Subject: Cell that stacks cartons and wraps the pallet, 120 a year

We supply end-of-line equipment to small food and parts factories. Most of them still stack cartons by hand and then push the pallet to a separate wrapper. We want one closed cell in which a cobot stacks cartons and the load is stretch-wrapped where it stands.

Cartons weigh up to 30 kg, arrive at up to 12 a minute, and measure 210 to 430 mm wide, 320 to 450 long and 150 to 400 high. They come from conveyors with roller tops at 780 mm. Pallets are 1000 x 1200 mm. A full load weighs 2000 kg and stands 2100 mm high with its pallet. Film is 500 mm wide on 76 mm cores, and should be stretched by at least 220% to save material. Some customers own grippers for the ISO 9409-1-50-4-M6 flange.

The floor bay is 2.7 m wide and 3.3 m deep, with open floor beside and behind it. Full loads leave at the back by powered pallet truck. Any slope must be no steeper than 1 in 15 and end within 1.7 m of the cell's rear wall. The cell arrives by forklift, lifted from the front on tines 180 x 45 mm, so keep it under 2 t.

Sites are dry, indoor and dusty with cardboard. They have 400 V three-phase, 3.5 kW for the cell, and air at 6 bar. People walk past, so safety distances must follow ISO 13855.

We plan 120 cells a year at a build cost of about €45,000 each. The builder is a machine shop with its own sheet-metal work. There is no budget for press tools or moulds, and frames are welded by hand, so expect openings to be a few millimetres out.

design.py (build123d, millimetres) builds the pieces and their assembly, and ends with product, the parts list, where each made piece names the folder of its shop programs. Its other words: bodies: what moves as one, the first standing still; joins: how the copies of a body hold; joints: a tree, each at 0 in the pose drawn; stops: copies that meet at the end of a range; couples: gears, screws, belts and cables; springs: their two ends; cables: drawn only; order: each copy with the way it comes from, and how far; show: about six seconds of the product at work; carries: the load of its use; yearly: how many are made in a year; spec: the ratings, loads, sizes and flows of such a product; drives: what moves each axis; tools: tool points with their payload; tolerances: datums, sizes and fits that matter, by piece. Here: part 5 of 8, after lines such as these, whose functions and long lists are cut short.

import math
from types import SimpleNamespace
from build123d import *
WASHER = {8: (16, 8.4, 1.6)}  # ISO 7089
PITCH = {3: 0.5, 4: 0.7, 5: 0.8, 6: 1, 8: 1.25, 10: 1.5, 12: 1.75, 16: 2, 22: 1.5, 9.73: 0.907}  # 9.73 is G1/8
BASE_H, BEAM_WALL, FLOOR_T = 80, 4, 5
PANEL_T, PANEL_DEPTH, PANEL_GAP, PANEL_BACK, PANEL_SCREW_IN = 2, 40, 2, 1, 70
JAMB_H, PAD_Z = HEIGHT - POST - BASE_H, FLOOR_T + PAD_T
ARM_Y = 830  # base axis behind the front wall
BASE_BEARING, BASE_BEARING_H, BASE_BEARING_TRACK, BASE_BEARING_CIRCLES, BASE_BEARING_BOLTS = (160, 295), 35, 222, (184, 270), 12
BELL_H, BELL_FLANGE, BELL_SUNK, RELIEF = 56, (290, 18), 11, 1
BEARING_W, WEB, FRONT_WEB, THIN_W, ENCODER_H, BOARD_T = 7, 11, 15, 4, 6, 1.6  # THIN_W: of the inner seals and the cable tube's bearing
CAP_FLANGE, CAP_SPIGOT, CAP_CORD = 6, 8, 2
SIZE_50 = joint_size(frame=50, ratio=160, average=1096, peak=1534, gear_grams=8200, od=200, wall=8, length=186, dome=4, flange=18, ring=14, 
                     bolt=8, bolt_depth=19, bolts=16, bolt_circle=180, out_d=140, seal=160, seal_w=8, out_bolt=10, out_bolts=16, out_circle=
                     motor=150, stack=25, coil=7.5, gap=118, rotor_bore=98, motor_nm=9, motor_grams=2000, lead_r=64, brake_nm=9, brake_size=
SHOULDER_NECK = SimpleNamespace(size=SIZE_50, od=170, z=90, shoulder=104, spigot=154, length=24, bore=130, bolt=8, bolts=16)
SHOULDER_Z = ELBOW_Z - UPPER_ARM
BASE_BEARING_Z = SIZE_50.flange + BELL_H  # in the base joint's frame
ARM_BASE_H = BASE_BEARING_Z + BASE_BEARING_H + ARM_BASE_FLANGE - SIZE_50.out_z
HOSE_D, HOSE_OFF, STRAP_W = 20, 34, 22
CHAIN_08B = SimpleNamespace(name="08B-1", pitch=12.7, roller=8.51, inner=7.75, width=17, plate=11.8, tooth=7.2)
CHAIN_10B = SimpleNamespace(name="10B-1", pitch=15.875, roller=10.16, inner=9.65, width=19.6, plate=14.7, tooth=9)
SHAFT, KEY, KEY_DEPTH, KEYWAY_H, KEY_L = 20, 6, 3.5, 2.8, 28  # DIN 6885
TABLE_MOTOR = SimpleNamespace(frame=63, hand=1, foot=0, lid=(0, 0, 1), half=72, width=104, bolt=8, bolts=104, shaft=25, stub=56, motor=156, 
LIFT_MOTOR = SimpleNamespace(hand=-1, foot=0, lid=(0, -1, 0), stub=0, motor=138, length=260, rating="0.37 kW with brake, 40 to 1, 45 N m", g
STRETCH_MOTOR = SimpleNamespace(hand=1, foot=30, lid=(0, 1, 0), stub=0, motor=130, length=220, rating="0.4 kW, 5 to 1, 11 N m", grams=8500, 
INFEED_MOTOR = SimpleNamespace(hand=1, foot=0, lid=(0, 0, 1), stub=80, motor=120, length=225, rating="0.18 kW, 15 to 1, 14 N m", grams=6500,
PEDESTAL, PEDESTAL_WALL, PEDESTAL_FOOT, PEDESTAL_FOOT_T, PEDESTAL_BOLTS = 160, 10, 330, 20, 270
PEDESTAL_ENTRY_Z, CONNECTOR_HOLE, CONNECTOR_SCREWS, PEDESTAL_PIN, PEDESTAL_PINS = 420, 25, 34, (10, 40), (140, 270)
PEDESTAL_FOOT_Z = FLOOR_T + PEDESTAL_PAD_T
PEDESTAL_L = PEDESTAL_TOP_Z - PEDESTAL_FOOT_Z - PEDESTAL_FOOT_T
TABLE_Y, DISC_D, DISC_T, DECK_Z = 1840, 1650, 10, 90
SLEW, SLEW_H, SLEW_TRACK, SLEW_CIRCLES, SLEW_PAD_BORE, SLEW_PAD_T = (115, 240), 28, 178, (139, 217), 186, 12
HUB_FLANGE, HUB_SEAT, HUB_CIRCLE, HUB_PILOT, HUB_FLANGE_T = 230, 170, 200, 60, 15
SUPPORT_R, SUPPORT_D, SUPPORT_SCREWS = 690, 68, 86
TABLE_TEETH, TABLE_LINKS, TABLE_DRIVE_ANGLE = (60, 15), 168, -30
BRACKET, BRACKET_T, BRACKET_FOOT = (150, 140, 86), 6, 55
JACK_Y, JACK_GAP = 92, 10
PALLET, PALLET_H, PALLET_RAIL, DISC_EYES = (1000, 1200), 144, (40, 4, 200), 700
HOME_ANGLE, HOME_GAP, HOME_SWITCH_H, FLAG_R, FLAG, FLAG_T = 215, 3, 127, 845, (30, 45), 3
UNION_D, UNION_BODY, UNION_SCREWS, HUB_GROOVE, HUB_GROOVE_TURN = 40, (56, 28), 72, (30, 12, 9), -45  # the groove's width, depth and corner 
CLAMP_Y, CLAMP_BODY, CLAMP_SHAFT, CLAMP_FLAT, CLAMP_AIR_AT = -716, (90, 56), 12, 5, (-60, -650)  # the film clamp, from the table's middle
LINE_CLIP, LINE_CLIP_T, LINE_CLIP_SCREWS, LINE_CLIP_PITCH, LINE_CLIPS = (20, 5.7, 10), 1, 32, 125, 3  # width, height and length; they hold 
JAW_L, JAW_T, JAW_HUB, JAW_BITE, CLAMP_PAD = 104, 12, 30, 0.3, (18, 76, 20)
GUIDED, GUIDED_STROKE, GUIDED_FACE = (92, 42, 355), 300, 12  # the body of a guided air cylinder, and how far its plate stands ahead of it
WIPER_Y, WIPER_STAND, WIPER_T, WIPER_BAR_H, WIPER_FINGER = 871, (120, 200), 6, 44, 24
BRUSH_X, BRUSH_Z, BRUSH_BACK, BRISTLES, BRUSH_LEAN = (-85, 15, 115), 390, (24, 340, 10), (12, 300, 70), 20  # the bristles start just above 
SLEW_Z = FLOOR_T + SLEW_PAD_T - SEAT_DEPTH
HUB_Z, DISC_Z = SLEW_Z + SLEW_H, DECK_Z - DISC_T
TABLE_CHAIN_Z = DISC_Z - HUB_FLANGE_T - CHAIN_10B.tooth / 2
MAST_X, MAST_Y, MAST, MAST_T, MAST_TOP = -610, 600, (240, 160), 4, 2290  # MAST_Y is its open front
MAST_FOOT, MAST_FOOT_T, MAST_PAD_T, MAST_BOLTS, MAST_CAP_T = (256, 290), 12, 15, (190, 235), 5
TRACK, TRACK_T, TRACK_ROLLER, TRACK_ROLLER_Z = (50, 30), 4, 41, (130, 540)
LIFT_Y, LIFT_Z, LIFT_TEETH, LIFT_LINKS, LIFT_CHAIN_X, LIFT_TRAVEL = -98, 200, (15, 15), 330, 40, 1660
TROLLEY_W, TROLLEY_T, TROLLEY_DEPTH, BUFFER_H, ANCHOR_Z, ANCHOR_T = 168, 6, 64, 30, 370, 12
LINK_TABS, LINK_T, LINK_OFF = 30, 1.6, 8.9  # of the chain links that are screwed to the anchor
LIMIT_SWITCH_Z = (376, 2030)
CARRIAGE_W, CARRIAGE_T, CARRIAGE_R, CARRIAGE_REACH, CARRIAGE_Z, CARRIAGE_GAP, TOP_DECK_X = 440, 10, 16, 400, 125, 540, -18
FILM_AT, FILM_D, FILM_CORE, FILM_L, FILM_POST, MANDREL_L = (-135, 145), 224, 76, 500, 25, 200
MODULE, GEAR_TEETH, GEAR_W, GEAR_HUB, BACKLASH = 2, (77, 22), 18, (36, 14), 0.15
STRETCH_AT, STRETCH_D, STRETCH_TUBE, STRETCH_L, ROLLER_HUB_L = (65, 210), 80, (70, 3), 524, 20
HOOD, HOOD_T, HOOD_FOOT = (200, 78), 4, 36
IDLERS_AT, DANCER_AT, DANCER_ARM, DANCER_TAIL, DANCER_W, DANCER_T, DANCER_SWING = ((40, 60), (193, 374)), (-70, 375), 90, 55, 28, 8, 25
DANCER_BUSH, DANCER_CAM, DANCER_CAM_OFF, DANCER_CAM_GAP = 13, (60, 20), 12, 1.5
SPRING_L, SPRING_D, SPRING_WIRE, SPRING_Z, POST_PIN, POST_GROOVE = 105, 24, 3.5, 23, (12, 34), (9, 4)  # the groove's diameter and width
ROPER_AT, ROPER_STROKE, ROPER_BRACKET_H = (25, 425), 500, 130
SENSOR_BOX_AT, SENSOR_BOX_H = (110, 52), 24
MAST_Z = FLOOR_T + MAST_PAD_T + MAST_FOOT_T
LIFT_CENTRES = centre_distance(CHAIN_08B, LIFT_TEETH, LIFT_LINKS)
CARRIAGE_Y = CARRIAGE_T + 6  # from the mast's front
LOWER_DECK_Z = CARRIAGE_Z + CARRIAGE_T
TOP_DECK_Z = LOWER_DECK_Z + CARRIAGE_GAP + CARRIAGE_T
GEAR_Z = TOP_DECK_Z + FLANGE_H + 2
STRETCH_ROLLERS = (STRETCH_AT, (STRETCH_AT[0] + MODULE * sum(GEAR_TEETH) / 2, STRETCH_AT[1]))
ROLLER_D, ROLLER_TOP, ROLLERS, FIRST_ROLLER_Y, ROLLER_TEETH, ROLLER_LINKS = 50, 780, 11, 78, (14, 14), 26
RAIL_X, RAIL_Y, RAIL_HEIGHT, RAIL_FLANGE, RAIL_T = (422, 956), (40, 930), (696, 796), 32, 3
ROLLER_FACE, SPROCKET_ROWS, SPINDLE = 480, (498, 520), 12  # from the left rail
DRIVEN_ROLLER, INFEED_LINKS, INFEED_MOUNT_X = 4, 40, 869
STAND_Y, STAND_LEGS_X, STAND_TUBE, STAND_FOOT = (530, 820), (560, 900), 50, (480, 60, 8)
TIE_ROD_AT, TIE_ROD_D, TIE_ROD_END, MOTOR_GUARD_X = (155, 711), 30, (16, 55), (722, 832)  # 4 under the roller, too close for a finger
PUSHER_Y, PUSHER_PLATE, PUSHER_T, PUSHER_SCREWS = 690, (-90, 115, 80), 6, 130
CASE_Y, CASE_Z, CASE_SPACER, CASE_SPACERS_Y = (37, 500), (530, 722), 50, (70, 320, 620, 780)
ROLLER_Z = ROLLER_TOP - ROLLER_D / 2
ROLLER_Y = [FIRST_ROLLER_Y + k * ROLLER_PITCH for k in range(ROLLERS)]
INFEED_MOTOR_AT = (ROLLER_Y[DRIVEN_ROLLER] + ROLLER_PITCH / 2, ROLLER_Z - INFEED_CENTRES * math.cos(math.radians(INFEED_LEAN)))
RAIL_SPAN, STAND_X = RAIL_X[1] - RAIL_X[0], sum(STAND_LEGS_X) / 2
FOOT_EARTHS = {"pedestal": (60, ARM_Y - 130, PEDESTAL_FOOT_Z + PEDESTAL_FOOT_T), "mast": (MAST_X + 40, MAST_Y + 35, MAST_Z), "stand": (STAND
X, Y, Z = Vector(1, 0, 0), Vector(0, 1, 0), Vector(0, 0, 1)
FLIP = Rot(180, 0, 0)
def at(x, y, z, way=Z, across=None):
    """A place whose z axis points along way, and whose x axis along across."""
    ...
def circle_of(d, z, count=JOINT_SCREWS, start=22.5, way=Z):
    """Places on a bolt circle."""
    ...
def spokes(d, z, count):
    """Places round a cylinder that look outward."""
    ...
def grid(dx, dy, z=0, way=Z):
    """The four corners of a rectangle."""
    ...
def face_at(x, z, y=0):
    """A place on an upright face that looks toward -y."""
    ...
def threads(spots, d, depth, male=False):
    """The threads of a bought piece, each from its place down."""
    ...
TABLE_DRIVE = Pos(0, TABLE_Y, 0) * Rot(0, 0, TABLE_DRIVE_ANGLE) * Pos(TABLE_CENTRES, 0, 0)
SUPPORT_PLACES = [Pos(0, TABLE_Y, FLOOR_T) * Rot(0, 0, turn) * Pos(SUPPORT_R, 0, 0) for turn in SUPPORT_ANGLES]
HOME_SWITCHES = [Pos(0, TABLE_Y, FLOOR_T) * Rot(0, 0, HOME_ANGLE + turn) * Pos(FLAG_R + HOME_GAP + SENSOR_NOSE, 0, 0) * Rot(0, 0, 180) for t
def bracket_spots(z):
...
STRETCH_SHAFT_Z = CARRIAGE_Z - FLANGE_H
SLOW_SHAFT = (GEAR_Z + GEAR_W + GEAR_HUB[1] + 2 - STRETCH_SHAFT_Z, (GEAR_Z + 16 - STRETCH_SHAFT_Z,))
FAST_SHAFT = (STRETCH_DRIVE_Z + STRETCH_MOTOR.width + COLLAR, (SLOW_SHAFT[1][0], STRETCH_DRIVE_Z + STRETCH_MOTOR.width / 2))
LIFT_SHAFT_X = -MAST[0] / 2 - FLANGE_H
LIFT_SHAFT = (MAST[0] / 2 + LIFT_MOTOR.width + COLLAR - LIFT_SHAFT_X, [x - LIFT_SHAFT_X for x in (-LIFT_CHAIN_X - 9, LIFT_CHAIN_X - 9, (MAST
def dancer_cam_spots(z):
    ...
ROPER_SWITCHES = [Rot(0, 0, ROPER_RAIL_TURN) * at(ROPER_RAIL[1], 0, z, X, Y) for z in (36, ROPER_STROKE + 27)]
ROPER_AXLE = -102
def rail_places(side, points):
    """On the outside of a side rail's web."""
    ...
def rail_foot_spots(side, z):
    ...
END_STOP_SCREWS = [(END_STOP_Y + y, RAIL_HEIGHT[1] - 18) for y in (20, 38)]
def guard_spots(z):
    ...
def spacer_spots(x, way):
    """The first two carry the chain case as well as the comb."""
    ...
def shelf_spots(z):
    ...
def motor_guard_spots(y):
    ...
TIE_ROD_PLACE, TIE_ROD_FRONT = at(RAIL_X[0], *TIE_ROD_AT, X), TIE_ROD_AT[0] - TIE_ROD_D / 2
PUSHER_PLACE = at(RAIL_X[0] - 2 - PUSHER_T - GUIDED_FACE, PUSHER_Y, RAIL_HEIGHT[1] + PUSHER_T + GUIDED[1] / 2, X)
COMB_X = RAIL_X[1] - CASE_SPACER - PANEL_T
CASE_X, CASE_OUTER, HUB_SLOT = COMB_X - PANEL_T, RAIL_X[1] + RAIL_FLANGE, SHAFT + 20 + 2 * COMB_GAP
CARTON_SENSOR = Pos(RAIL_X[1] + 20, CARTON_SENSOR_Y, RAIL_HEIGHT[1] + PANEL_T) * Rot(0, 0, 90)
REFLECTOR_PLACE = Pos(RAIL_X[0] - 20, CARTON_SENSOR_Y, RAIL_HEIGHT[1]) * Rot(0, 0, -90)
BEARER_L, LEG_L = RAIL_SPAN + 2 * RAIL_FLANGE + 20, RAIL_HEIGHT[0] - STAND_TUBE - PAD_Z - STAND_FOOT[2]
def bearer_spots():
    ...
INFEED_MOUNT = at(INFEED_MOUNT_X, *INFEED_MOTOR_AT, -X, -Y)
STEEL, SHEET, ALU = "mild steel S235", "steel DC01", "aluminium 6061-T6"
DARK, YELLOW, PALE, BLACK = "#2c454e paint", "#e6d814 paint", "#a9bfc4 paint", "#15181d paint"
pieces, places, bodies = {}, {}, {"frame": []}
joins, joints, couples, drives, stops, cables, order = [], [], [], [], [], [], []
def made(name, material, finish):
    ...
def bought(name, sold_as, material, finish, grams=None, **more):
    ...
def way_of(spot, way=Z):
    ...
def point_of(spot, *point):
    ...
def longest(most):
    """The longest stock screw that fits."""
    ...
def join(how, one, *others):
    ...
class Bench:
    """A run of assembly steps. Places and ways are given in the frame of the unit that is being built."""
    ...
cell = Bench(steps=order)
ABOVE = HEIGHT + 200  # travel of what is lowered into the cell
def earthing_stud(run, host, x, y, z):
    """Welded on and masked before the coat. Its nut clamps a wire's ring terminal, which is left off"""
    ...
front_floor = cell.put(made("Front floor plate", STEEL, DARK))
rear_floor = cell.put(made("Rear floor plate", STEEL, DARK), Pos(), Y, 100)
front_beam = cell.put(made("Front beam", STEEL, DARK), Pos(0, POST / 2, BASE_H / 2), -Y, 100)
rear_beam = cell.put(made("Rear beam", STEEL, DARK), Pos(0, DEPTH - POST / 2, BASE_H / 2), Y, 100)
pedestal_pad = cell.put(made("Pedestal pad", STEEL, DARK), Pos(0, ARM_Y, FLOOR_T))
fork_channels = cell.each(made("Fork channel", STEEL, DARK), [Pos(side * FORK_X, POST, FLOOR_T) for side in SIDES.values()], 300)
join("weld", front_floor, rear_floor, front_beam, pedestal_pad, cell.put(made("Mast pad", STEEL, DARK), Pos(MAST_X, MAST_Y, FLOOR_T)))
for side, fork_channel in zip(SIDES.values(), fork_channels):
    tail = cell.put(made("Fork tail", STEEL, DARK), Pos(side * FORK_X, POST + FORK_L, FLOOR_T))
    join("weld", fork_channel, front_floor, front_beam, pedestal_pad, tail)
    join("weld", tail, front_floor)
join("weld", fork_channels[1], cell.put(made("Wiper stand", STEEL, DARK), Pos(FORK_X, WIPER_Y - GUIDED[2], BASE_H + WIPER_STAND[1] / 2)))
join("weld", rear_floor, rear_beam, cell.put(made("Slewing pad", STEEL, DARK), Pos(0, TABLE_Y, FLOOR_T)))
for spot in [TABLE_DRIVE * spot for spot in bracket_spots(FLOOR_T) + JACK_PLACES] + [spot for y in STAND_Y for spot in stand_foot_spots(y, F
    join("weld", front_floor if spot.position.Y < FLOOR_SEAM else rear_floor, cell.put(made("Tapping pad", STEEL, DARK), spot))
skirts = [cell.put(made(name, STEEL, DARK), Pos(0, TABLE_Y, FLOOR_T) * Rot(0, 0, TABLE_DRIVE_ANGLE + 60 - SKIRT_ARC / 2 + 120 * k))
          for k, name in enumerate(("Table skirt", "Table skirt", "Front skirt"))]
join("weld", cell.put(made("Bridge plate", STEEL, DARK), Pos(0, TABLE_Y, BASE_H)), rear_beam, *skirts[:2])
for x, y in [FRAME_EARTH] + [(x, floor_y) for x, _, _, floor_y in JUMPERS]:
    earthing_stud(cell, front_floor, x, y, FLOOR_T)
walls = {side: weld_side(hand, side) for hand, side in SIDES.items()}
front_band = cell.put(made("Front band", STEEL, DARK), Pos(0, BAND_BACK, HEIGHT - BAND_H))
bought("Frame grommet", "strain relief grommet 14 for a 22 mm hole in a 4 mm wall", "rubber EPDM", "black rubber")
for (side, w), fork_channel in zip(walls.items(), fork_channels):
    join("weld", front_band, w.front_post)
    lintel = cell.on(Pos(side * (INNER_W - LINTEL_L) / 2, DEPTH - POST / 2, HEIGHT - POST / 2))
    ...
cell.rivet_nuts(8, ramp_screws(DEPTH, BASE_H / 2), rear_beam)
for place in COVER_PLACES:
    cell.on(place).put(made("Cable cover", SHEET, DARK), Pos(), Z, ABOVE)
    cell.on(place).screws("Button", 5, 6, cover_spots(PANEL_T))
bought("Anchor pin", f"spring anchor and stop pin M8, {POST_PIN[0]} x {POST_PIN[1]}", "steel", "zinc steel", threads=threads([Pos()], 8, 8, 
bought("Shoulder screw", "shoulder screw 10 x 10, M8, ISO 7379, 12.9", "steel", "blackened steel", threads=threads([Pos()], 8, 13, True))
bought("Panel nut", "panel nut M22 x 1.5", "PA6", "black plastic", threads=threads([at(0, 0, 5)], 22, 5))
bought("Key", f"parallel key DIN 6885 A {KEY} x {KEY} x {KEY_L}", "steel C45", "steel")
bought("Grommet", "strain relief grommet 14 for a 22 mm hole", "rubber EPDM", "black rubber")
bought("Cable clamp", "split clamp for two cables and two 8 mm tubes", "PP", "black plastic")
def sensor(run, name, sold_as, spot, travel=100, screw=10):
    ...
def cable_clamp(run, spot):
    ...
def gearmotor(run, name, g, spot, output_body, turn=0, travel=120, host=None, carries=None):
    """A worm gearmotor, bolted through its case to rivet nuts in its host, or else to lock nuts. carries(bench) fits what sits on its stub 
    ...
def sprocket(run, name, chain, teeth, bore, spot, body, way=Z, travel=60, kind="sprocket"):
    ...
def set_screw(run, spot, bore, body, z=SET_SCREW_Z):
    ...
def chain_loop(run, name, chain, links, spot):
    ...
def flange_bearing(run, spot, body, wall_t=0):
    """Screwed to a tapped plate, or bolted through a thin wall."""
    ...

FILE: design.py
def guided_cylinder(run, name, plate, spot):
    """Screwed down on what carries it; the plate goes on its moving end, whose bench is returned."""
    sold_as, here, moving = f"guided double-acting air cylinder 25 x {GUIDED_STROKE} with two end switches 24 V, 290 N at 6 bar", run.on(spot), run.on(spot * Pos(0, 0, GUIDED_FACE), name)
    pair = here.unit([(bought("Guided cylinder", sold_as, "aluminium", "aluminium", 2400), Pos()),
                      (bought("Guided rods", sold_as, "steel", "bright steel", 1600, threads=threads(guided_face_spots(GUIDED_FACE), 6, GUIDED_FACE - 2)), Pos(), name),
                      *[(bought("End switch", sold_as, "PA6", "black plastic"), place) for place in GUIDED_SWITCHES]], Y, 200)[:2]
    here.screws("Cap", 5, 50, guided_spots(GUIDED[1] / 2))
    moving.put(plate, Pos(), Y, 200)
    moving.screws("Sunk", 6, 16, guided_face_spots(WIPER_T))
    joints.append({"name": name, "type": "slide", "on": run.body, "moves": name, "at": point_of(here.frame, 0, 0, 0), "axis": way_of(here.frame), "range": [0, GUIDED_STROKE]})
    drives.append({"joint": name, "by": pair, "rated": 220, "peak": 290, "speed": 300})
    return moving


# Turntable
table = cell.on(Pos(0, TABLE_Y, 0))
slewing = "bolted crossed roller slewing bearing 115 x 240 x 28, static 135 kN"
table.unit([(bought("Slewing outer ring", slewing, "bearing steel", "ground steel"), Pos(0, 0, SLEW_Z)),
            (bought("Slewing inner ring", slewing, "bearing steel", "ground steel", threads=threads(circle_of(SLEW_CIRCLES[0], SLEW_H), 8, SLEW_H)), HUB_PLACE * Pos(0, 0, SLEW_Z), "table")], Z, ABOVE)
table.screws("Cap", 8, 25, circle_of(SLEW_CIRCLES[1], HUB_Z - 11))
table.hinge("table", "table", Pos(0, 0, SLEW_Z))
union, sold_as = Bench(table.frame * Pos(0, 0, FLOOR_T)), "rotary union for air, two passages M5, 10 bar, with a four-way slip ring 24 V 2 A"
union.unit([(bought("Union stator", sold_as, "aluminium", "aluminium", threads=threads(STATOR_PORTS, 5, 6)), Pos()),
            (bought("Union rotor", sold_as, "steel", "bright steel", threads=threads(ROTOR_PORTS, 5, 6)), GROOVE_PLACE, "table")])
union.each(bought("Union fitting", "push-in fitting M5 for a 4 mm tube, with hexagon socket", "brass", "nickel", 4, threads=threads([Pos()], 5, 4, True)), STATOR_PORTS, 10)
table.take("rotary union", union, Z, ABOVE)
table.screws("Cap", 4, 10, union_spots(FLOOR_T + 5))
hub = Bench(table.frame * HUB_PLACE, "table")
hub.put(made("Table hub", "steel C45", "blackened steel"), Pos(0, 0, HUB_Z))
table_wheel = hub.put(bought("Table sprocket", f"plate sprocket 10B-1, {TABLE_TEETH[0]} teeth, bore {HUB_SEAT}", "steel C45", "steel"), Pos(0, 0, TABLE_CHAIN_Z), -Z, 40)
hub.screws("Cap", 8, 20, circle_of(HUB_CIRCLE, TABLE_CHAIN_Z - CHAIN_10B.tooth / 2, 6, 0, -Z))
table.take("table hub", hub, Z, ABOVE)
table.on(HUB_PLACE, "table").screws("Cap", 8, 40, circle_of(SLEW_CIRCLES[0], DISC_Z - 10))
table.on(HUB_PLACE * Pos(0, 0, HUB_Z), "table").screws("Set", 5, 8, [union_screw(UNION_D / 2 + 8)])
table.on(GROOVE_PLACE * Pos(0, 0, FLOOR_T), "table").each("Union fitting", ROTOR_PORTS, 20)
table.by_way_of(Z * ABOVE)
for k, place in enumerate(SUPPORT_PLACES, 1):  # each is shimmed up to the disc, which turns it; the shims and that turning are left out
    support, axle, sold_as = cell.on(place), at(0, 0, SUPPORT_AXLE, X), "steel support roller 68 x 33 in a fork, sealed needle bearings, 1000 kg"
    support.unit([(bought("Support fork", sold_as, "steel", "zinc steel"), Pos()), (bought("Support wheel", sold_as, "bearing steel", "ground steel"), axle, f"support {k}")], Z, ABOVE)
    support.screws("Cap", 5, 10, [at(0, side * SUPPORT_SCREWS / 2, 5) for side in (-1, 1)])
    support.hinge(f"support {k}", f"support {k}", axle)
for place in HOME_SWITCHES:
    sensor(cell, "Home switch", "inductive proximity switch 24 V, 8 mm range, on a post", place, ABOVE)
table_drive = cell.on(TABLE_DRIVE)
bracket = table_drive.put(made("Table drive bracket", STEEL, DARK), Pos(0, 0, PAD_Z), Z, ABOVE)
pieces["Washer M8"] = {"bought": "ISO7089 M8", "finish": "zinc steel"}
table_drive.each("Washer M8", bracket_spots(PAD_Z + BRACKET_T), 20)
table_drive.screws("Cap", 8, 20, bracket_spots(PAD_Z + BRACKET_T + WASHER[8][2]))
table_drive.screws("Cap", 8, 30, [place * Pos(0, 0, 30 - JACK_GAP) for place in JACK_PLACES])  # they tension the chain, and take its pull


def fit_table_pinion(unit):
    spot = Pos(0, 0, TABLE_CHAIN_Z - PAD_Z - BRACKET[2]) * Rot(0, 0, TABLE_TURNS[1] + 90) * Rot(0, 180, 0)
    sprocket(unit, "Table pinion", CHAIN_10B, TABLE_TEETH[1], TABLE_MOTOR.shaft, spot, "table pinion")
    set_screw(unit, spot, TABLE_MOTOR.shaft, "table pinion")


TABLE_MOUNT = Pos(0, 0, PAD_Z + BRACKET[2]) * Rot(0, 0, -90)
table_motor = gearmotor(table_drive, "Table gearmotor", TABLE_MOTOR, TABLE_MOUNT, "table pinion", TABLE_TURNS[1] + 270, ABOVE, bracket, fit_table_pinion)
table_drive.hinge("table pinion", "table pinion", Pos(0, 0, PAD_Z + BRACKET[2]))
table_chain = chain_loop(table, "Table chain", CHAIN_10B, TABLE_LINKS, Pos(0, 0, TABLE_CHAIN_Z) * Rot(0, 0, TABLE_DRIVE_ANGLE))
couples.append({"follows": "table pinion", "drive": "table", "between": ["Table pinion-1", table_wheel], "belt": table_chain})
drives.append({"joint": "table", "by": table_motor, "rated": 420, "peak": 800, "speed": 70, "brake": True})
deck = Bench(table.frame * Pos(0, 0, DISC_Z), "table")
disc = deck.put(made("Table disc", STEEL, YELLOW))
deck.put(made("Home flag", STEEL, "zinc steel"), FLAG_PLACE, Z, 20)
deck.on(FLAG_PLACE).screws("Cap", 5, 12, flag_spots(FLAG_T))
join("glue", disc, deck.put(bought("Clamp pad", "rubber strip {} x {} x {}, 60 Shore A".format(*CLAMP_PAD), "rubber NR", "black rubber"), Pos(0, CLAMP_Y + JAW_L - 2, DISC_T), Z, 30))
clamp, sold_as = deck.on(CLAMP_PLACE), "vane air actuator, 190 degrees, 5 N m at 6 bar, shaft 12 with a flat, with two end switches 24 V"
clamp_pair = clamp.unit([(bought("Clamp actuator", sold_as, "aluminium", "aluminium", 650), Pos()), (bought("Clamp shaft", sold_as, "steel", "bright steel"), Pos(), "film clamp"),
                         (bought("Clamp switch", sold_as, "PA6", "black plastic"), Pos(0, 0, -CLAMP_BODY[0]))], Y, 30)[:2]
clamp.screws("Cap", 5, 12, clamp_foot_spots(5))
jaw = clamp.on(Pos(0, 0, 4), "film clamp")
jaw.put(made("Clamp jaw", STEEL, "zinc steel"), Pos(), Z, 30)
jaw.screws("Set", 5, 8, [JAW_SCREW * Pos(0, 0, CLAMP_FLAT + 8 - JAW_HUB / 2)])
clamp.hinge("film clamp", "film clamp", range=[0, 180])
drives.append({"joint": "film clamp", "by": clamp_pair, "rated": 4, "peak": 5, "speed": 360})
for place in PALLET_RAIL_PLACES:
    deck.on(place).put(made("Pallet rail", STEEL, DARK), Pos(0, 0, DISC_T), Z, 20)
    deck.on(place).screws("Cap", 8, 12, pallet_rail_spots(DISC_T + PALLET_RAIL[1]))
deck.each(bought("Line clip", "two-hole saddle clip for 4 mm lines that lie side by side, 18 inside", "steel", "zinc steel"), LINE_CLIP_PLACES, 20)
deck.screws("Button", 4, 10, [place * spot for place in LINE_CLIP_PLACES for spot in line_clip_spots(LINE_CLIP_T)])
table.take("table disc", deck, Z, ABOVE)
cell.on(deck.frame, "table").screws("Sunk", 10, 20, disc_spots())

# Pedestal
pedestal = Bench(Pos(0, ARM_Y, PEDESTAL_FOOT_Z))
foot = pedestal.put(made("Pedestal foot", STEEL, DARK))
column = pedestal.put(made("Pedestal tube", STEEL, DARK), Pos(0, 0, PEDESTAL_FOOT_T))
pedestal_top = pedestal.put(made("Pedestal top", STEEL, DARK), Pos(0, 0, PEDESTAL_FOOT_T + PEDESTAL_L))
join("weld", column, foot, pedestal_top)
for turn in (0, 90, 180, 270):
    join("weld", pedestal.on(Rot(0, 0, turn)).put(made("Pedestal gusset", STEEL, DARK), Pos(PEDESTAL / 2, 0, PEDESTAL_FOOT_T), X), column, foot)
earthing_stud(pedestal, foot, *FOOT_EARTHS["pedestal"])
cell.take("pedestal", pedestal, Z, ABOVE)
cell.on(pedestal.frame).screws("Cap", 16, 40, grid(PEDESTAL_BOLTS, PEDESTAL_BOLTS, PEDESTAL_FOOT_T))
for spot in pedestal_pin_spots(PEDESTAL_FOOT_T - PEDESTAL_PIN[1]):
    join("press", pedestal_pad, *cell.on(pedestal.frame).dowels(*PEDESTAL_PIN, [spot]))
    cell.by_way_of(Z * 100, Y * math.copysign(50, spot.position.Y), Z * ABOVE)
valves, exhaust, connector, inner_stop = (cell.on(Pos(0, ARM_Y, 0) * place) for place in (VALVE_PLACE, EXHAUST_PLACE, CONNECTOR_PLACE, INNER_STOP_PLACE))
sold_as = "manifold with two air supplies, one for three 3/2 and one for four 5/2 bistable solenoid valves, with a pressure switch, 24 V 2 W"
valves.put(bought("Valve block", sold_as, "aluminium", "aluminium", 1200), Pos(), Z, 60)
valves.screws("Cap", 5, 20, valve_spots(14))
sold_as = "two-channel monitored safety exhaust and soft-start valve G1/2, vents without power, with a branch ahead of it, 24 V 4 W"
exhaust.put(bought("Exhaust valve", sold_as, "aluminium", "aluminium", 1600), Pos(), Z, 80)
exhaust.screws("Cap", 5, 12, valve_spots(4))
connector.put(bought("Base connector", "keyed circular connector with flange, six contacts of 25 A and two for CAN, with its plug", "aluminium, brass", "nickel", 160), Pos(), Z, 30)
connector.screws("Cap", 4, 10, grid(CONNECTOR_SCREWS, CONNECTOR_SCREWS, 3))
sold_as = "mushroom stop button 40 in a yellow box 68, latching, 2 NC 24 V"
inner_stop.unit([(bought("Stop box", sold_as, "PC", "#f0cc18 plastic", 180), Pos()), (bought("Stop box head", sold_as, "PA6", "#d83a1c plastic"), Pos(0, 0, STOP_BOX_H - 10))], Z, 60)
inner_stop.screws("Cap", 5, 10, stop_box_spots(4))

# Film cutter and wiper
wiper = guided_cylinder(cell, "wiper", made("Wiper plate", STEEL, "zinc steel"), WIPER_PLACE).on(Pos(0, 0, WIPER_T))
wiper.each(bought("Wiper brush", f"strip brush {BRUSH_BACK[1]} long, soft bristles {BRISTLES[2]} high, set at {BRUSH_LEAN} degrees", "PA6", "black plastic", 150), BRUSH_PLACES, 100)
wiper.screws("Cap", 5, 16, [place * spot for place in BRUSH_PLACES for spot in brush_spots(BRUSH_BACK[2])])
cutter = wiper.on(CUTTER_PLACE)
cutter.put(bought("Film cutter", "hot wire film cutter 24 V 60 W, with pulse timer and thermal fuse", "ceramic, steel", "white plastic", 160), Pos(), Z, 100)
cutter.screws("Cap", 4, 12, cutter_spots(6))

# Film carriage
MAST_PLACE = Pos(MAST_X, MAST_Y, 0)
carriage = Bench(MAST_PLACE, "carriage")
trolley = carriage.put(made("Trolley", STEEL, YELLOW))
anchor = carriage.put(made("Chain anchor", STEEL, YELLOW), Pos(0, 0, ANCHOR_Z), -Y, 100)
join("weld", trolley, anchor, carriage.put(made("Carriage frame", STEEL, YELLOW), Pos(), Y, 100))
carriage.each(bought("Track roller", f"combined track roller {TRACK_ROLLER} on an M12 stud", "bearing steel", "ground steel", threads=threads([Pos()], 12, 22, True)), track_roller_spots(), 25)
carriage.lock_nuts(12, track_roller_spots(), TROLLEY_T)
links = [Pos(0, 0, ANCHOR_Z) * place for place in LINK_PLACES]
anchor_links = carriage.each(bought("Anchor link", f"attachment link for roller chain {CHAIN_08B.name}, with a tab on each side", "steel", "grey steel"), links, 20)
carriage.screws("Cap", 4, 8, [link * spot for link in links for spot in link_spots(LINK_T)])
cable_clamp(carriage, CARRIAGE_CLAMP)
dancer_stops = carriage.each("Anchor pin", [place * Pos(0, 0, LOWER_DECK_Z) for place in DANCER_STOPS + [SPRING_ANCHOR]], 30)
sensor(carriage, "Dancer sensor", "inductive distance sensor 24 V, 1 to 8 mm, 0 to 10 V", DANCER_SENSOR * Pos(0, 0, LOWER_DECK_Z))
STRETCH_BODIES, GEAR_TURNS, stretch_shafts = ("slow roller", "stretch"), (0, 180 + 180 / GEAR_TEETH[1]), []
for body, name, (x, y), turn in zip(STRETCH_BODIES, ("Slow roller shaft", "Fast roller shaft"), STRETCH_ROLLERS, GEAR_TURNS):
    roller, low = Bench(MAST_PLACE * Pos(x, y, 0) * Rot(0, 0, turn), body), LOWER_DECK_Z + (CARRIAGE_GAP - STRETCH_L) / 2
    stretch_shafts.append(roller.put(made(name, "steel C45", "steel"), Pos(0, 0, STRETCH_SHAFT_Z)))
    lower_hub = roller.put(made("Roller hub", ALU, "aluminium"), Pos(0, 0, low), -Z, 80)
    core = roller.put(made("Roller tube", ALU, "aluminium"), Pos(0, 0, low + 3), Z, 800)
    upper_hub = roller.put("Roller hub", Pos(0, 0, low + STRETCH_L) * FLIP, Z, 220)
    join("press", stretch_shafts[-1], lower_hub, upper_hub)
    join("glue", core, lower_hub, upper_hub, roller.put(made("Roller sleeve", "rubber NBR", "#20242a rubber"), Pos(0, 0, low + 3), Z, 800))
    carriage.take(body, roller, Z, 100)


def film_roller(run, name, length, spot, body):
    sold_as = f"aluminium idler roller 50 x {length:g} with ball bearings, spindle 12 tapped M8"
    run.unit([(bought(name + " spindle", sold_as, "steel", "zinc steel", threads=threads([at(0, 0, length), at(0, 0, 0, -Z)], 8, 16)), spot),
              (bought(name + " shell", sold_as, "aluminium", "aluminium"), spot, body)], Z, 100)
    run.hinge(body, body, spot)


for k, (x, y) in enumerate(IDLERS_AT, 1):
    film_roller(carriage, "Idler", CARRIAGE_GAP, Pos(x, y, LOWER_DECK_Z), f"idler {k}")
carriage.screws("Button", 8, 20, [at(x, y, CARRIAGE_Z, -Z) for x, y in IDLERS_AT])
carriage.put(made("Top deck", STEEL, YELLOW), Pos(), Z, 200)
carriage.screws("Button", 8, 20, deck_screw_spots(CARRIAGE_Y - CARRIAGE_T))
carriage.screws("Button", 8, 20, [at(x, y, TOP_DECK_Z) for x, y in IDLERS_AT])
axles, gears = [], []
for body, (x, y), turn in zip(STRETCH_BODIES, STRETCH_ROLLERS, GEAR_TURNS):
    flange_bearing(carriage, at(x, y, CARRIAGE_Z, -Z), body)
    flange_bearing(carriage, at(x, y, TOP_DECK_Z), body)
    carriage.hinge(body, body, Pos(x, y, LOWER_DECK_Z))
    axles.append(carriage.on(Pos(x, y, 0) * Rot(0, 0, turn), body))
    axles[-1].each("Key", [key_place(STRETCH_SHAFT_Z + SLOW_SHAFT[1][0])], 10)
for axle, name in zip(axles, ("Stretch gear", "Stretch pinion")):
    gears.append(axle.put(made(name, "steel C45", "steel"), Pos(0, 0, GEAR_Z), Z, 200))
    set_screw(axle, Pos(), SHAFT, axle.body, GEAR_Z + GEAR_W + GEAR_HUB[1] / 2)
couples.append({"follows": "slow roller", "drive": "stretch", "ratio": -GEAR_TEETH[1] / GEAR_TEETH[0], "between": gears})
DANCER_L = CARRIAGE_GAP - 2 * (DANCER_T + 2)
dancer = Bench(MAST_PLACE * DANCER_PLACE * Pos(0, 0, LOWER_DECK_Z + 2), "dancer")
dancer_arm = dancer.put(made("Dancer arm", STEEL, YELLOW))
join("press", dancer_arm, dancer.put(bought("Dancer bush", "flanged plain bush 10 x 13 x 10", "sintered bronze", "bronze"), Pos(), -Z, 20))
dancer.each("Anchor pin", [at(0, -DANCER_TAIL, DANCER_T)], 20)
film_roller(dancer, "Dancer", DANCER_L, Pos(0, DANCER_ARM, DANCER_T), "dancer roller")
upper_arm_place = Pos(0, 0, DANCER_L + 2 * DANCER_T) * Rot(0, 180, 0)
join("press", dancer.put("Dancer arm", upper_arm_place, Z, 20), dancer.put("Dancer bush", upper_arm_place, Z, 20))
dancer.screws("Button", 8, 20, [at(0, DANCER_ARM, 0, -Z), upper_arm_place * at(0, DANCER_ARM, 0, -Z)])
carriage.take("dancer", dancer, Y, 200)
for spot in (at(*DANCER_AT, LOWER_DECK_Z), at(*DANCER_AT, TOP_DECK_Z - CARRIAGE_T, -Z)):
    carriage.each("Shoulder screw", [spot], 80)
    carriage.by_way_of(-X * 60, Y * 200)
dancer_cam = carriage.on(DANCER_PLACE * Pos(0, 0, LOWER_DECK_Z + 2 + DANCER_T), "dancer")
dancer_cam.put(made("Dancer cam", STEEL, "zinc steel"), Pos(), Z, 60)
dancer_cam.screws("Cap", 5, 25, dancer_cam_spots(DANCER_CAM[1]))
carriage.hinge("dancer", "dancer", DANCER_PLACE * at(0, 0, LOWER_DECK_Z, -Z), range=[0, DANCER_SWING], holds_by="load")
stops += [{"joint": "dancer", "at": angle, "between": [dancer_arm, pin]} for angle, pin in zip((0, DANCER_SWING), dancer_stops)]
spring_end = SPRING_ANCHOR * at(-POST_PIN[0] / 2, 0, LOWER_DECK_Z + SPRING_Z, -X)
springs = [{"copy": carriage.put(made("Dancer spring", "stainless steel 304", "stainless steel"), spring_end, Z, 60),
            "from": ["carriage", point_of(MAST_PLACE * spring_end, 0, 0, 0)], "to": ["dancer", point_of(MAST_PLACE * spring_end, 0, 0, SPRING_L)]}]
hood = carriage.put(made("Gear hood", STEEL, YELLOW), HOOD_PLACE, Z, 220)
carriage.on(HOOD_PLACE).screws("Button", 6, 12, hood_spots(HOOD_T))
axle.each("Key", [key_place(STRETCH_SHAFT_Z + FAST_SHAFT[1][1])], 10)
sensor(carriage, "Photocell", "diffuse photocell 24 V, 1 m range", PHOTOCELL_PLACE * Pos(0, 0, TOP_DECK_Z))
sensor(carriage, "Sensor box", "junction box for four sensors, M12 plugs", Pos(*SENSOR_BOX_AT, TOP_DECK_Z))
carriage.put(made("Roper bracket", STEEL, YELLOW), Pos(0, 0, TOP_DECK_Z), Y, 200)
carriage.screws("Button", 6, 12, roper_spots(TOP_DECK_Z + HOOD_T))
STRETCH_MOUNT = Pos(*STRETCH_ROLLERS[1], TOP_DECK_Z + HOOD[1]) * Rot(0, 0, 90)
stretch_motor = gearmotor(carriage, "Stretch gearmotor", STRETCH_MOTOR, STRETCH_MOUNT, "stretch", GEAR_TURNS[1] - 90, 140, hood)
drives.append({"joint": "stretch", "by": stretch_motor, "rated": 11, "peak": 20, "speed": 1680})
roper, cylinder = carriage.on(Pos(*ROPER_AT, TOP_DECK_Z + ROPER_BRACKET_H)), f"double-acting round air cylinder 25 x {ROPER_STROKE}, non-rotating rod, two end switches 24 V on a rail, 290 N at 6 bar"
roper_pair = roper.unit([
    (bought("Roper cylinder", cylinder, "stainless steel", "stainless steel", threads=threads([Pos()], 22, 20, True)), Pos()),
    (bought("Roper rod", cylinder, "stainless steel", "bright steel", threads=threads([at(0, 0, -32)], 10, 18, True)), Pos(), "roper"),
    *[(bought("Roper switch", cylinder, "PA6", "black plastic"), place) for place in ROPER_SWITCHES]], Z, 80)[:2]
roper.each(bought("Cylinder nut", "cylinder nose nut M22 x 1.5", "steel", "zinc steel", threads=threads([at(0, 0, 11)], 22, 11)), [at(0, 0, -HOOD_T, -Z)], 60)
pulley, roper_head = "V pulley 56 in a fork, tapped M10", roper.on(Rot(0, 0, 90), "roper")
roper_head.unit([(bought("Roper fork", pulley, "aluminium", "aluminium", threads=threads([at(0, 0, -34)], 10, 18)), Pos()),
                 (bought("Roper wheel", pulley, "acetal", "white plastic"), at(0, 0, ROPER_AXLE, X), "roper wheel")], -Z, 30)
joints.append({"name": "roper", "type": "slide", "on": "carriage", "moves": "roper", "at": point_of(roper.frame, 0, 0, 0), "axis": [0, 0, -1], "range": [0, ROPER_STROKE]})
roper_head.hinge("roper wheel", "roper wheel", at(0, 0, ROPER_AXLE, X))
drives.append({"joint": "roper", "by": roper_pair, "rated": 240, "peak": 290, "speed": 300})
film = carriage.on(Pos(*FILM_AT, LOWER_DECK_Z))
film.put(made("Film post", "steel C45", "zinc steel"), Pos(), Z, 600)
film.screws("Cap", 12, 25, [at(0, 0, -CARRIAGE_T, -Z)])

mandrel = film.put(made("Film mandrel", "acetal (POM)", "white plastic"), Pos(0, 0, 5), Z, 600, "film")
film.hinge("film", "film", lifts_off=True)

# Mast: the carriage runs into its tracks before the cap closes them.
mast = Bench(MAST_PLACE)
mast_foot = mast.put(made("Mast foot", STEEL, DARK), Pos(0, 0, MAST_Z - MAST_FOOT_T))
mast_column = mast.put(made("Mast", STEEL, DARK))
join("weld", mast_column, mast_foot, *[mast.put(made("Mast track", STEEL, DARK), Pos(side * (MAST[0] / 2 - MAST_T), TRACK_Y, MAST_Z + 10) * Rot(0, 0, 90 * side), Y, 100) for side in (-1, 1)])
earthing_stud(mast, mast_foot, *FOOT_EARTHS["mast"])
lift_sprockets = []
for body, name, z, keys in (("lift shaft", "Lift shaft", LIFT_Z, LIFT_SHAFT[1]), ("top shaft", "Top shaft", LIFT_Z + LIFT_CENTRES, ())):
    line = at(0, LIFT_Y, z, X, Z)
    spots = [line * Pos(0, 0, x) * Rot(0, 0, 0 if keys else chain_seats(CHAIN_08B, LIFT_TEETH, LIFT_LINKS)[1]) for x in (-LIFT_CHAIN_X, LIFT_CHAIN_X)]
    lift_sprockets.append([sprocket(mast, "Lift sprocket", CHAIN_08B, LIFT_TEETH[0], SHAFT, spot, body, -Y, 200) for spot in spots])
    keyed = Bench(MAST_PLACE * line * Pos(0, 0, LIFT_SHAFT_X), body)
    keyed.put(made(name, "steel C45", "steel"))
    keyed.each("Key", [key_place(z) for z in keys], 10)
    mast.take(body, keyed, X, 400)
    for spot in spots:
        set_screw(mast, spot, SHAFT, body)
    for side in (-1,) if keys else (-1, 1):
        flange_bearing(mast, mast_side(side, z) * Rot(0, 0, 90), body, MAST_T)
    mast.hinge(body, body, line)
for z in LIMIT_SWITCH_Z:
    sensor(mast, "Limit switch", "inductive limit switch 24 V, 15 mm range", limit_switch_place(z), 200)
mast.each("Frame grommet", [face_at(0, z + 60, -MAST[1]) for z in LIMIT_SWITCH_Z], 20)
bought("Buffer", "rubber buffer 30 x 30 with an M8 stud", "rubber NR", "black rubber", threads=threads([Pos()], 8, 20, True))
lower_buffer, _ = mast.each("Buffer", buffer_spots(MAST_Z), 25)
cable_clamp(mast, MAST_CLAMP)
cell.take("mast", mast, Z, ABOVE)
mast = cell.on(MAST_PLACE)
mast.screws("Cap", 12, 25, mast_bolts(MAST_Z))
LIFT_MOUNT = mast_side(1, LIFT_Z) * Rot(0, 0, 90)
lift_motor = gearmotor(mast, "Lift gearmotor", LIFT_MOTOR, LIFT_MOUNT, "lift shaft", -90, host=mast_column)
cell.take("carriage", carriage, Z, ABOVE)
mast.put(made("Mast cap", STEEL, DARK), Pos(), Z, 80)
mast.screws("Cap", 8, 20, mast_cap_spots(MAST_CAP_T))
for spot in mast_cap_spots(0):
    mast.lock_nuts(8, [spot], MAST_T, 45)
    mast.by_way_of(Y * 100, Z * 100)
upper_buffer, _ = mast.each("Buffer", buffer_spots(MAST_TOP, -Z), 25)
mast.lock_nuts(8, buffer_spots(MAST_TOP, -Z), MAST_CAP_T)
lift_chains = [chain_loop(mast, "Lift chain", CHAIN_08B, LIFT_LINKS, at(x, LIFT_Y, LIFT_Z, X, Z)) for x in (-LIFT_CHAIN_X, LIFT_CHAIN_X)]
joints.append({"name": "film lift", "type": "slide", "on": "frame", "moves": "carriage", "at": point_of(MAST_PLACE, 0, TRACK_Y, ANCHOR_Z), "axis": [0, 0, 1], "range": [0, LIFT_TRAVEL]})
stops += [{"joint": "film lift", "at": 0, "between": [trolley, lower_buffer]}, {"joint": "film lift", "at": LIFT_TRAVEL, "between": [trolley, upper_buffer]}]
couples.append({"follows": "lift shaft", "drive": "film lift", "ratio": 360 / (LIFT_TEETH[0] * CHAIN_08B.pitch), "between": [lift_sprockets[0][0], anchor_links[0]], "belt": lift_chains[0]})
couples += [{"follows": "top shaft", "drive": "lift shaft", "between": [upper, lower], "belt": loop} for lower, upper, loop in zip(*lift_sprockets, lift_chains)]
drives.append({"joint": "film lift", "by": lift_motor, "rated": 1450, "peak": 2600, "speed": 110, "brake": True})

# Infeed conveyor
conveyor = Bench()
for y in STAND_Y:
    stand = Bench(Pos(0, y, PAD_Z))
    stand_foot = stand.put(made("Stand foot", STEEL, BLACK))
    legs = stand.each(made("Stand leg", STEEL, BLACK), [Pos(x, 0, STAND_FOOT[2]) for x in STAND_LEGS_X], 50)
    join("weld", stand_foot, *legs)
    top = stand.on(Pos(sum(RAIL_X) / 2, 0, STAND_FOOT[2] + LEG_L + STAND_TUBE / 2))
    bearer = top.put(made("Stand bearer", STEEL, BLACK))
    join("weld", bearer, *legs)
    if y == STAND_Y[0]:
        join("weld", legs[1], stand.put(made("Motor plate", STEEL, BLACK), stand.frame.inverse() * INFEED_MOUNT, -Y))
        earthing_stud(stand, stand_foot, *FOOT_EARTHS["stand"])
    top.rivet_nuts(8, bearer_spots(), bearer)
    cell.take(f"stand at {y}", stand, Z, ABOVE)
    cell.screws("Cap", 8, 20, stand_foot_spots(y, PAD_Z + STAND_FOOT[2]))
    cell.by_way_of(Y * 60, Z * ABOVE)
MOTOR_LINE = at(RAIL_X[0] + SPROCKET_ROWS[0], *INFEED_MOTOR_AT, X, Y)
infeed_motor = gearmotor(cell, "Infeed gearmotor", INFEED_MOTOR, INFEED_MOUNT, "infeed", 180)
infeed_sprocket = sprocket(cell, "Infeed sprocket", CHAIN_08B, ROLLER_TEETH[0], SHAFT, MOTOR_LINE, "infeed", kind="double sprocket")
set_screw(cell, MOTOR_LINE, SHAFT, "infeed")
cell.hinge("infeed", "infeed", MOTOR_LINE * FLIP)
drives.append({"joint": "infeed", "by": infeed_motor, "rated": 14, "peak": 26, "speed": 560})
left_rail = conveyor.put(made("Left conveyor rail", STEEL, BLACK))
conveyor.rivet_nuts(6, shelf_spots(RAIL_HEIGHT[1]), left_rail)
conveyor.on(REFLECTOR_PLACE).rivet_nuts(4, switch_spots(0), left_rail)
conveyor_rollers, sold_as = [], f"conveyor roller 50 x {RAIL_SPAN} with two sprockets 08B-1, {ROLLER_TEETH[0]} teeth, spindle 12 tapped M8"
for k, y in enumerate(ROLLER_Y, 1):
    line = at(RAIL_X[0], y, ROLLER_Z, X, Y)
    conveyor_rollers.append(conveyor.unit([(bought("Conveyor spindle", sold_as, "steel", "zinc steel", threads=threads([at(0, 0, RAIL_SPAN), at(0, 0, 0, -Z)], 8, 16)), line),
                                           (bought("Conveyor roller", sold_as, "steel", "stainless steel"), line, f"roller {k}")], X, 50)[1])
    conveyor.hinge(f"roller {k}", f"roller {k}", line * FLIP)
conveyor.put(made("Tie rod", "free-cutting steel 11SMnPb30", "zinc steel"), TIE_ROD_PLACE, X, 50)
conveyor.put(made("End stop", STEEL, YELLOW), Pos(), X, 50)
right_rail = conveyor.put(made("Right conveyor rail", STEEL, BLACK), Pos(), X, 50)
conveyor.rivet_nuts(5, guard_spots(RAIL_HEIGHT[1]), right_rail)
conveyor.on(CARTON_SENSOR).rivet_nuts(4, switch_spots(-PANEL_T), right_rail)
for side in (-1, 1):
    conveyor.screws("Button", 8, 16, rail_places(side, [(y, ROLLER_Z) for y in ROLLER_Y] + [TIE_ROD_AT]))
    conveyor.screws("Button", 6, 16, rail_places(side, END_STOP_SCREWS))
    conveyor.lock_nuts(6, rail_places(side, END_STOP_SCREWS), 2 * RAIL_T)
conveyor.put(made("Motor guard", SHEET, YELLOW), Pos(), -Z, 50)
conveyor.screws("Button", 5, 12, motor_guard_spots(TIE_ROD_FRONT - PANEL_T))
bought("Case spacer", f"hexagon spacer M6 x {CASE_SPACER}, tapped at both ends", "steel", "zinc steel", threads=threads([at(0, 0, CASE_SPACER), at(0, 0, 0, -Z)], 6, 12))
conveyor.unit([("Case spacer", spot) for spot in spacer_spots(RAIL_X[1], -X)], -Z, 40)
conveyor.screws("Button", 6, 12, spacer_spots(RAIL_X[1] + RAIL_T, X))
conveyor.put(made("Chain comb", SHEET, BLACK), Pos(), -Z, 100)
conveyor.screws("Button", 6, 12, spacer_spots(COMB_X, -X)[2:])
cell.take("roller bed", conveyor, Z, 60)
cell.by_way_of(-Y * 1000)
cell.screws("Button", 8, 20, [spot for side in (-1, 1) for spot in rail_foot_spots(side, RAIL_HEIGHT[0] + RAIL_T)])
for k in range(ROLLERS):  # from the two driven rollers, loops lead on to both ends
    ahead = k > DRIVEN_ROLLER
    row = RAIL_X[0] + SPROCKET_ROWS[(k + DRIVEN_ROLLER) % 2]
    if k in (DRIVEN_ROLLER, DRIVEN_ROLLER + 1):
        toward = Vector(0, INFEED_MOTOR_AT[0] - ROLLER_Y[k], INFEED_MOTOR_AT[1] - ROLLER_Z).normalized()
        loop = chain_loop(cell, "Infeed chain", CHAIN_08B, INFEED_LINKS, at(row, ROLLER_Y[k], ROLLER_Z, -X if ahead else X, toward))
        driver, driving = "infeed", infeed_sprocket
    else:
        near = k - 1 if ahead else k + 1
        loop = chain_loop(cell, "Roller chain", CHAIN_08B, ROLLER_LINKS, at(row, ROLLER_Y[min(k, near)], ROLLER_Z, X, Y))
        driver, driving = f"roller {near + 1}", conveyor_rollers[near]
    couples.append({"follows": f"roller {k + 1}", "drive": driver, "between": [conveyor_rollers[k], driving], "belt": loop})
chain_case = Bench()
join("weld", chain_case.put(made("Chain case", SHEET, BLACK)), chain_case.put(made("Case side", SHEET, BLACK), Pos(), X, 20))
cell.take("chain case", chain_case, -Z, 270)
cell.by_way_of(-Y * 600)
cell.screws("Button", 6, 12, spacer_spots(CASE_X, -X)[:2])
cell.put(made("Chain guard", SHEET, YELLOW), Pos(), Z, 100)
cell.by_way_of(-Y * 1000)
cell.screws("Button", 5, 12, guard_spots(RAIL_HEIGHT[1] + PANEL_T))
sensor(cell, "Carton photocell", "polarised retro-reflective photocell 24 V, 3 m range", CARTON_SENSOR, ABOVE, 16)
sensor(cell, "Reflector", "prismatic reflector on a foot", REFLECTOR_PLACE, ABOVE, 16)
cell.put(made("Pusher shelf", STEEL, BLACK), Pos(), Z, 200)
cell.screws("Cap", 6, 20, shelf_spots(RAIL_HEIGHT[1] + PUSHER_T))
guided_cylinder(cell, "pusher", made("Pusher plate", STEEL, YELLOW), PUSHER_PLACE)


# Arm: each joint is built and run on the bench, then stacked from the base outward.
def fit_arm_base(bench, body):
    """The base goes into the bell with the base bearing already bolted to it."""
    base, sold_as = Bench(bench.frame, body), f"bolted crossed roller bearing {BASE_BEARING[0]} x {BASE_BEARING[1]} x {BASE_BEARING_H}, sealed, static moment 19 kN m"
    flange = base.put("Arm base", Pos(0, 0, SIZE_50.out_z))
    inner_threads = threads(base_bearing_spots(False, BASE_BEARING_H), 10, BASE_BEARING_H)
    base.unit([(bought("Base bearing inner", sold_as, "bearing steel", "ground steel", threads=inner_threads), Pos(0, 0, BASE_BEARING_Z)),
               (bought("Base bearing outer", sold_as, "bearing steel", "ground steel"), Pos(0, 0, BASE_BEARING_Z), bench.body)], -Z, 90)
    base.screws("Cap", 10, 40, base_bearing_spots(False, SIZE_50.out_z + ARM_BASE_H - 11), sunk=11)
    bench.take("arm base", base, Z, 60)
    return flange


def build_joint(name, housing, neck, frame, held, driven, hub, span, speed, inverted=False):
    """held: the body of the housing; driven: the body of the output. An inverted joint stands on its output."""
    s, rotor_body = neck.size, name + " rotor"
    size, core = f" {s.frame}", " " + s.core
    motor = f"frameless torque motor {s.motor} x {s.stack}, bore {s.rotor_bore}, {s.motor_nm} N m, 48 V"
    reducer = f"strain wave reducer, unit {s.frame} with crossed roller output and captive wave generator, {s.ratio} to 1, {s.average} N m average, {s.peak} N m peak"
    brake = f"spring-applied brake {s.brake_nm} N m, 24 V, hollow shaft {s.nose}, {s.brake} x {s.brake_l}"
    ball_bearing = "BEARING 6805" if s.core == "small" else "thin section bearing 40 x 52 x 7, radial, 3.4 kN"
    bench, rotor = Bench(frame, held), Bench(frame, rotor_body)

    def bearing(run, z, way):
        return run.unit([(bought("Bearing inner" + core, ball_bearing, "bearing steel", "ground steel"), Pos(0, 0, z), rotor_body),
                         (bought("Bearing outer" + core, ball_bearing, "bearing steel", "ground steel"), Pos(0, 0, z), held)], way, 120)

    shaft = rotor.put(made("Rotor shaft" + size, "aluminium 7075-T6", "aluminium"))
    magnets = rotor.put(bought("Magnet ring" + size, motor, "steel, NdFeB", "nickel", round(0.25 * s.motor_grams)), Pos(0, 0, s.stator_z), -Z, 120)
    rear_inner, rear_outer = bearing(rotor, s.plate_z - BEARING_W, -Z)
    case = bench.put(made(housing, "aluminium A356", PALE))
    stator = bench.put(bought("Stator" + size, motor, "electrical steel, copper", "copper", round(0.75 * s.motor_grams)), Pos(0, 0, s.stator_z), -Z, 160)
    bench.take(rotor_body, rotor, -Z, 200)
    join("glue", rear_outer, bench.put(made("End plate" + size, ALU, "aluminium"), Pos(0, 0, s.plate_z), -Z, 120))
    bench.screws("Cap", s.plate_bolt, 20, plate_spots(s, s.brake_z))
    join("press", case, bench.put(bought("Rotor seal" + core, f"rotary shaft seal {s.collar} x {s.bearing} x {THIN_W}", "rubber FKM", "black rubber"), Pos(0, 0, s.bearing_z - 0.2 - THIN_W), Z, 120))
    front_inner, _ = bearing(bench, s.bearing_z, Z)
    tube_seal = bought("Tube seal" + core, f"rotary shaft seal {s.tube} x {s.tube_bearing} x {THIN_W}", "rubber FKM", "black rubber")
    join("press", shaft, bench.put(tube_seal, Pos(0, 0, flats_of(s)[0][1] - THIN_W), Z, 60, rotor_body))
    bench.put(bought("Wave washer" + core, f"wave spring washer for a {s.bearing} mm bearing, 3.5 free, pressed to 2", "spring steel", "blackened steel", 2), Pos(0, 0, s.bearing_z + BEARING_W), Z, 60)
    _, output, generator = bench.unit([
        (bought("Reducer case" + size, reducer, "alloy steel", PALE, round(0.5 * s.gear_grams)), Pos()),
        (bought("Reducer output" + size, reducer, "bearing steel", "bright steel", round(0.35 * s.gear_grams), threads=threads(output_spots(s, s.out_z), s.out_bolt, 2 * s.out_bolt + 4)), Pos(), driven),
        (bought("Wave generator" + size, reducer, "bearing steel", "bright steel", round(0.15 * s.gear_grams)), Pos(), rotor_body)], Z, 60)
    on_bell = hub == "Arm base"
    seal_ring = bench.put(made("Base bell" if on_bell else "Seal ring" + size, ALU, PALE), Pos(0, 0, s.flange), Z, 30)
    seat = s.flange + (BELL_H - BELL_SUNK if on_bell else s.ring - s.bolt - 0.5)
    bench.screws("Cap", s.bolt, longest(seat + s.bolt_depth - 1.5 * PITCH[s.bolt]), case_spots(s, seat))
    join("press", seal_ring, bench.put(bought("Output seal" + size, f"rotary shaft seal {s.out_d} x {s.seal} x {s.seal_w}", "rubber NBR", "black rubber"), Pos(0, 0, s.flange + s.ring - s.seal_w), Z, 60))
    join("press", output, bench.diamond_pin(*s.pin[:2], s.pin[1] / 2, hub_pin(s, s.out_z - s.pin[1] / 2, Z), driven))
    flange = fit_arm_base(bench, driven) if on_bell else bench.put(hub, Pos(0, 0, s.out_z), Z, 20, driven)
    grip = s.hub_floor + 20 * (hub == "Tool flange")
    bench.screws("Cap", s.out_bolt, longest(grip + 1.7 * s.out_bolt), output_spots(s, s.out_z + grip), driven)
    if on_bell:
        bench.screws("Cap", 10, 40, base_bearing_spots(True, BASE_BEARING_Z + BASE_BEARING_H - 11), sunk=11)
    tube = bench.put(made("Cable tube" + size, ALU, "aluminium"), Pos(), Z, 260, driven)
    thin_bearing, z = f"sealed thin section bearing {s.tube} x {s.tube_bearing} x {THIN_W}", s.encoder_z - ENCODER_H / 2 + THIN_W
    tube_inner, tube_outer = bench.unit([(bought("Tube bearing inner" + core, thin_bearing, "bearing steel", "ground steel"), Pos(0, 0, z), driven),
                                         (bought("Tube bearing outer" + core, thin_bearing, "bearing steel", "ground steel"), Pos(0, 0, z), rotor_body)], -Z, 70)
    bench.unit([(bought("Brake body " + s.brake_size, brake, "mild steel S235", "zinc steel"), Pos(0, 0, s.brake_z)),
                (bought("Brake disc " + s.brake_size, brake, "steel hub with linings", "black linings"), Pos(0, 0, s.brake_z), rotor_body)], -Z, 100)
    bench.screws("Cap", s.brake_bolt, longest(s.brake_l + 2.5 * s.brake_bolt), brake_spots(s, s.brake_z - s.brake_l))
    fast = bench.put(bought("Motor encoder" + core, f"magnetic encoder ring {s.encoder}, bore {s.encoder_seat}, 17 bit, with puller threads", "steel, ferrite", "blackened steel"), Pos(0, 0, s.encoder_z), -Z, 70, rotor_body)
    slow = bench.put(bought("Output encoder" + core, f"magnetic encoder ring {s.encoder - 12}, bore {s.tube - 1}, absolute 20 bit, with puller threads", "steel, ferrite", "blackened steel"), Pos(0, 0, s.encoder_z), -Z, 70, driven)
    bench.each(bought("Standoff" + core, f"hexagon standoff M3 x {s.standoff:g}, male and female", "brass", "brass",
                      threads=threads([Pos()], 3, 6, True) + threads([at(0, 0, s.standoff)], 3, 7)), board_spots(s, s.brake_z), 100)
    bench.put(made("Drive board" + core, "FR4", "green plastic"), Pos(0, 0, s.board_z) * FLIP, -Z, 70)
    bench.screws("Button", 3, 6, board_spots(s, s.board_z - BOARD_T))
    lid = Bench(frame * Pos(0, 0, -s.length), held)
    lid.put(made("Joint cap" + size, ALU, PALE))
    lid.lay(bought("Cap O ring" + size, f"ORING {s.room - 1.6 * CAP_CORD:g}x{CAP_CORD}", "rubber NBR", "black rubber"), Pos(0, 0, CAP_SPIGOT / 2), "opened")
    bench.take(name + " cap", lid, -Z, 20)
    bench.screws("Button", 3, 12, cap_spots(s, -s.length - CAP_FLANGE))
    join("glue", case, stator)
    join("glue", shaft, magnets, rear_inner, front_inner, tube_outer)
    join("glue", tube, flange)
    join("press", shaft, fast)  # with the two rings drawn off, brake, hub, seals and reducer all come out by their screws
    join("press", tube, tube_inner, slow)

    parent, child = (driven, held) if inverted else (held, driven)
    Bench(frame, parent).hinge(name, child, FLIP if inverted else Pos(), range=span)
    bench.hinge(rotor_body, rotor_body)
    couples.append({"follows": rotor_body, "drive": name, "ratio": -s.ratio, "between": [generator, output], "unit": True})
    drives.append({"joint": name, "by": [stator, magnets], "rated": s.rated, "peak": s.peak, "speed": speed, "brake": True})
    return SimpleNamespace(bench=bench, neck=neck, size=s, hub=flange, mouth=frame * neck_place(neck))


def harness(plug, d, colours):
    """One core for each pin of a plug with two rows: where it lies in the bundle, where its pin stands, and how far from the board it can start to bend."""
    columns, step = len(colours) // 2, d + 0.1
    wide = min(columns, 4)
    return [SimpleNamespace(d=d, finish=colour + " rubber", aside=(k % wide - (wide - 1) / 2) * step, over=(k // wide - (len(colours) / wide - 1) / 2) * step,
                            pin=Vector((k % columns - (columns - 1) / 2) * plug.pitch, (k // columns - 0.5) * plug.pitch - plug.off), straight=plug.mated + k // columns * step)
            for k, colour in enumerate(colours)]


def onto_plug(joint, start, plug, core):
    """A core that has passed the board at start leans in, clear of the cap's spigot, turns beyond the plugs, and comes straight down onto its pin."""
    face, start, pin = joint.size.board_z - BOARD_T, Vector(start), Vector(plug) + core.pin
    way, bend, turn = (pin - start).normalized(), 3.1 * core.d, face - core.straight
    leant = start + way * 5
    crest = [(p.X, p.Y, turn - bend, way) for p in (leant + way * bend, pin - way * bend)]
    return joint.bench.route((start.X, start.Y, face, -Z), (leant.X, leant.Y, turn, -Z), *crest, (pin.X, pin.Y, turn, Z), (pin.X, pin.Y, face, Z))


def from_neck(joint, core):
    """A core's way in through a neck, along the channel, past the board and down onto its pin."""
    s, neck = joint.size, joint.neck
    run = s.channel_x + s.cable / 2 + 1
    way_in = joint.bench.route((run + s.bend, core.aside, -neck.z - core.over, -X), (run + core.over, core.aside, -neck.z - s.bend, -Z))
    return way_in + onto_plug(joint, (run + core.over, core.aside), s.plugs[0], core)


def from_shaft(joint, core, plug=None):
    """A core's way in through a hollow shaft, in which it twists, and down onto its pin."""
    return joint.bench.route((core.aside, core.over, 0, -Z)) + onto_plug(joint, (core.aside, core.over), plug or joint.size.plugs[1], core)


def backward(route):
    return [[body, point, tuple(-v for v in way)] for body, point, way in reversed(route)]


def neck_screws(joint):
    neck = joint.neck
    Bench(joint.mouth, joint.bench.body, order).screws("Sunk", neck.bolt, longest((neck.od - neck.bore) / 2 + 1), spokes(neck.od, neck.length / 2, neck.bolts), sunk=20)


def hose_strap(run, name, d, spot, tube):
    sold_as, spot = f"worm-drive band clamp {d} mm with a holder for 20 mm conduit", run.frame.inverse() * spot
    band, _ = run.unit([(bought(name, sold_as, "stainless steel 304", "stainless steel"), spot),
                        (bought(name + " eye", sold_as, "PA6", "black plastic"), spot * Pos(d / 2 + HOSE_OFF, 0, 0))], Z, 700)
    join("clamp", band, tube)


# These are the ranges of the arm alone. With the conduit outside it and the walls round it the controller allows less
J1 = build_joint("base", "Shoulder housing", SHOULDER_NECK, at(0, ARM_Y, SHOULDER_Z - SHOULDER_NECK.z, -Z, -Y), "turret", "frame", made("Arm base", ALU, PALE), [-180, 180], 120, True)
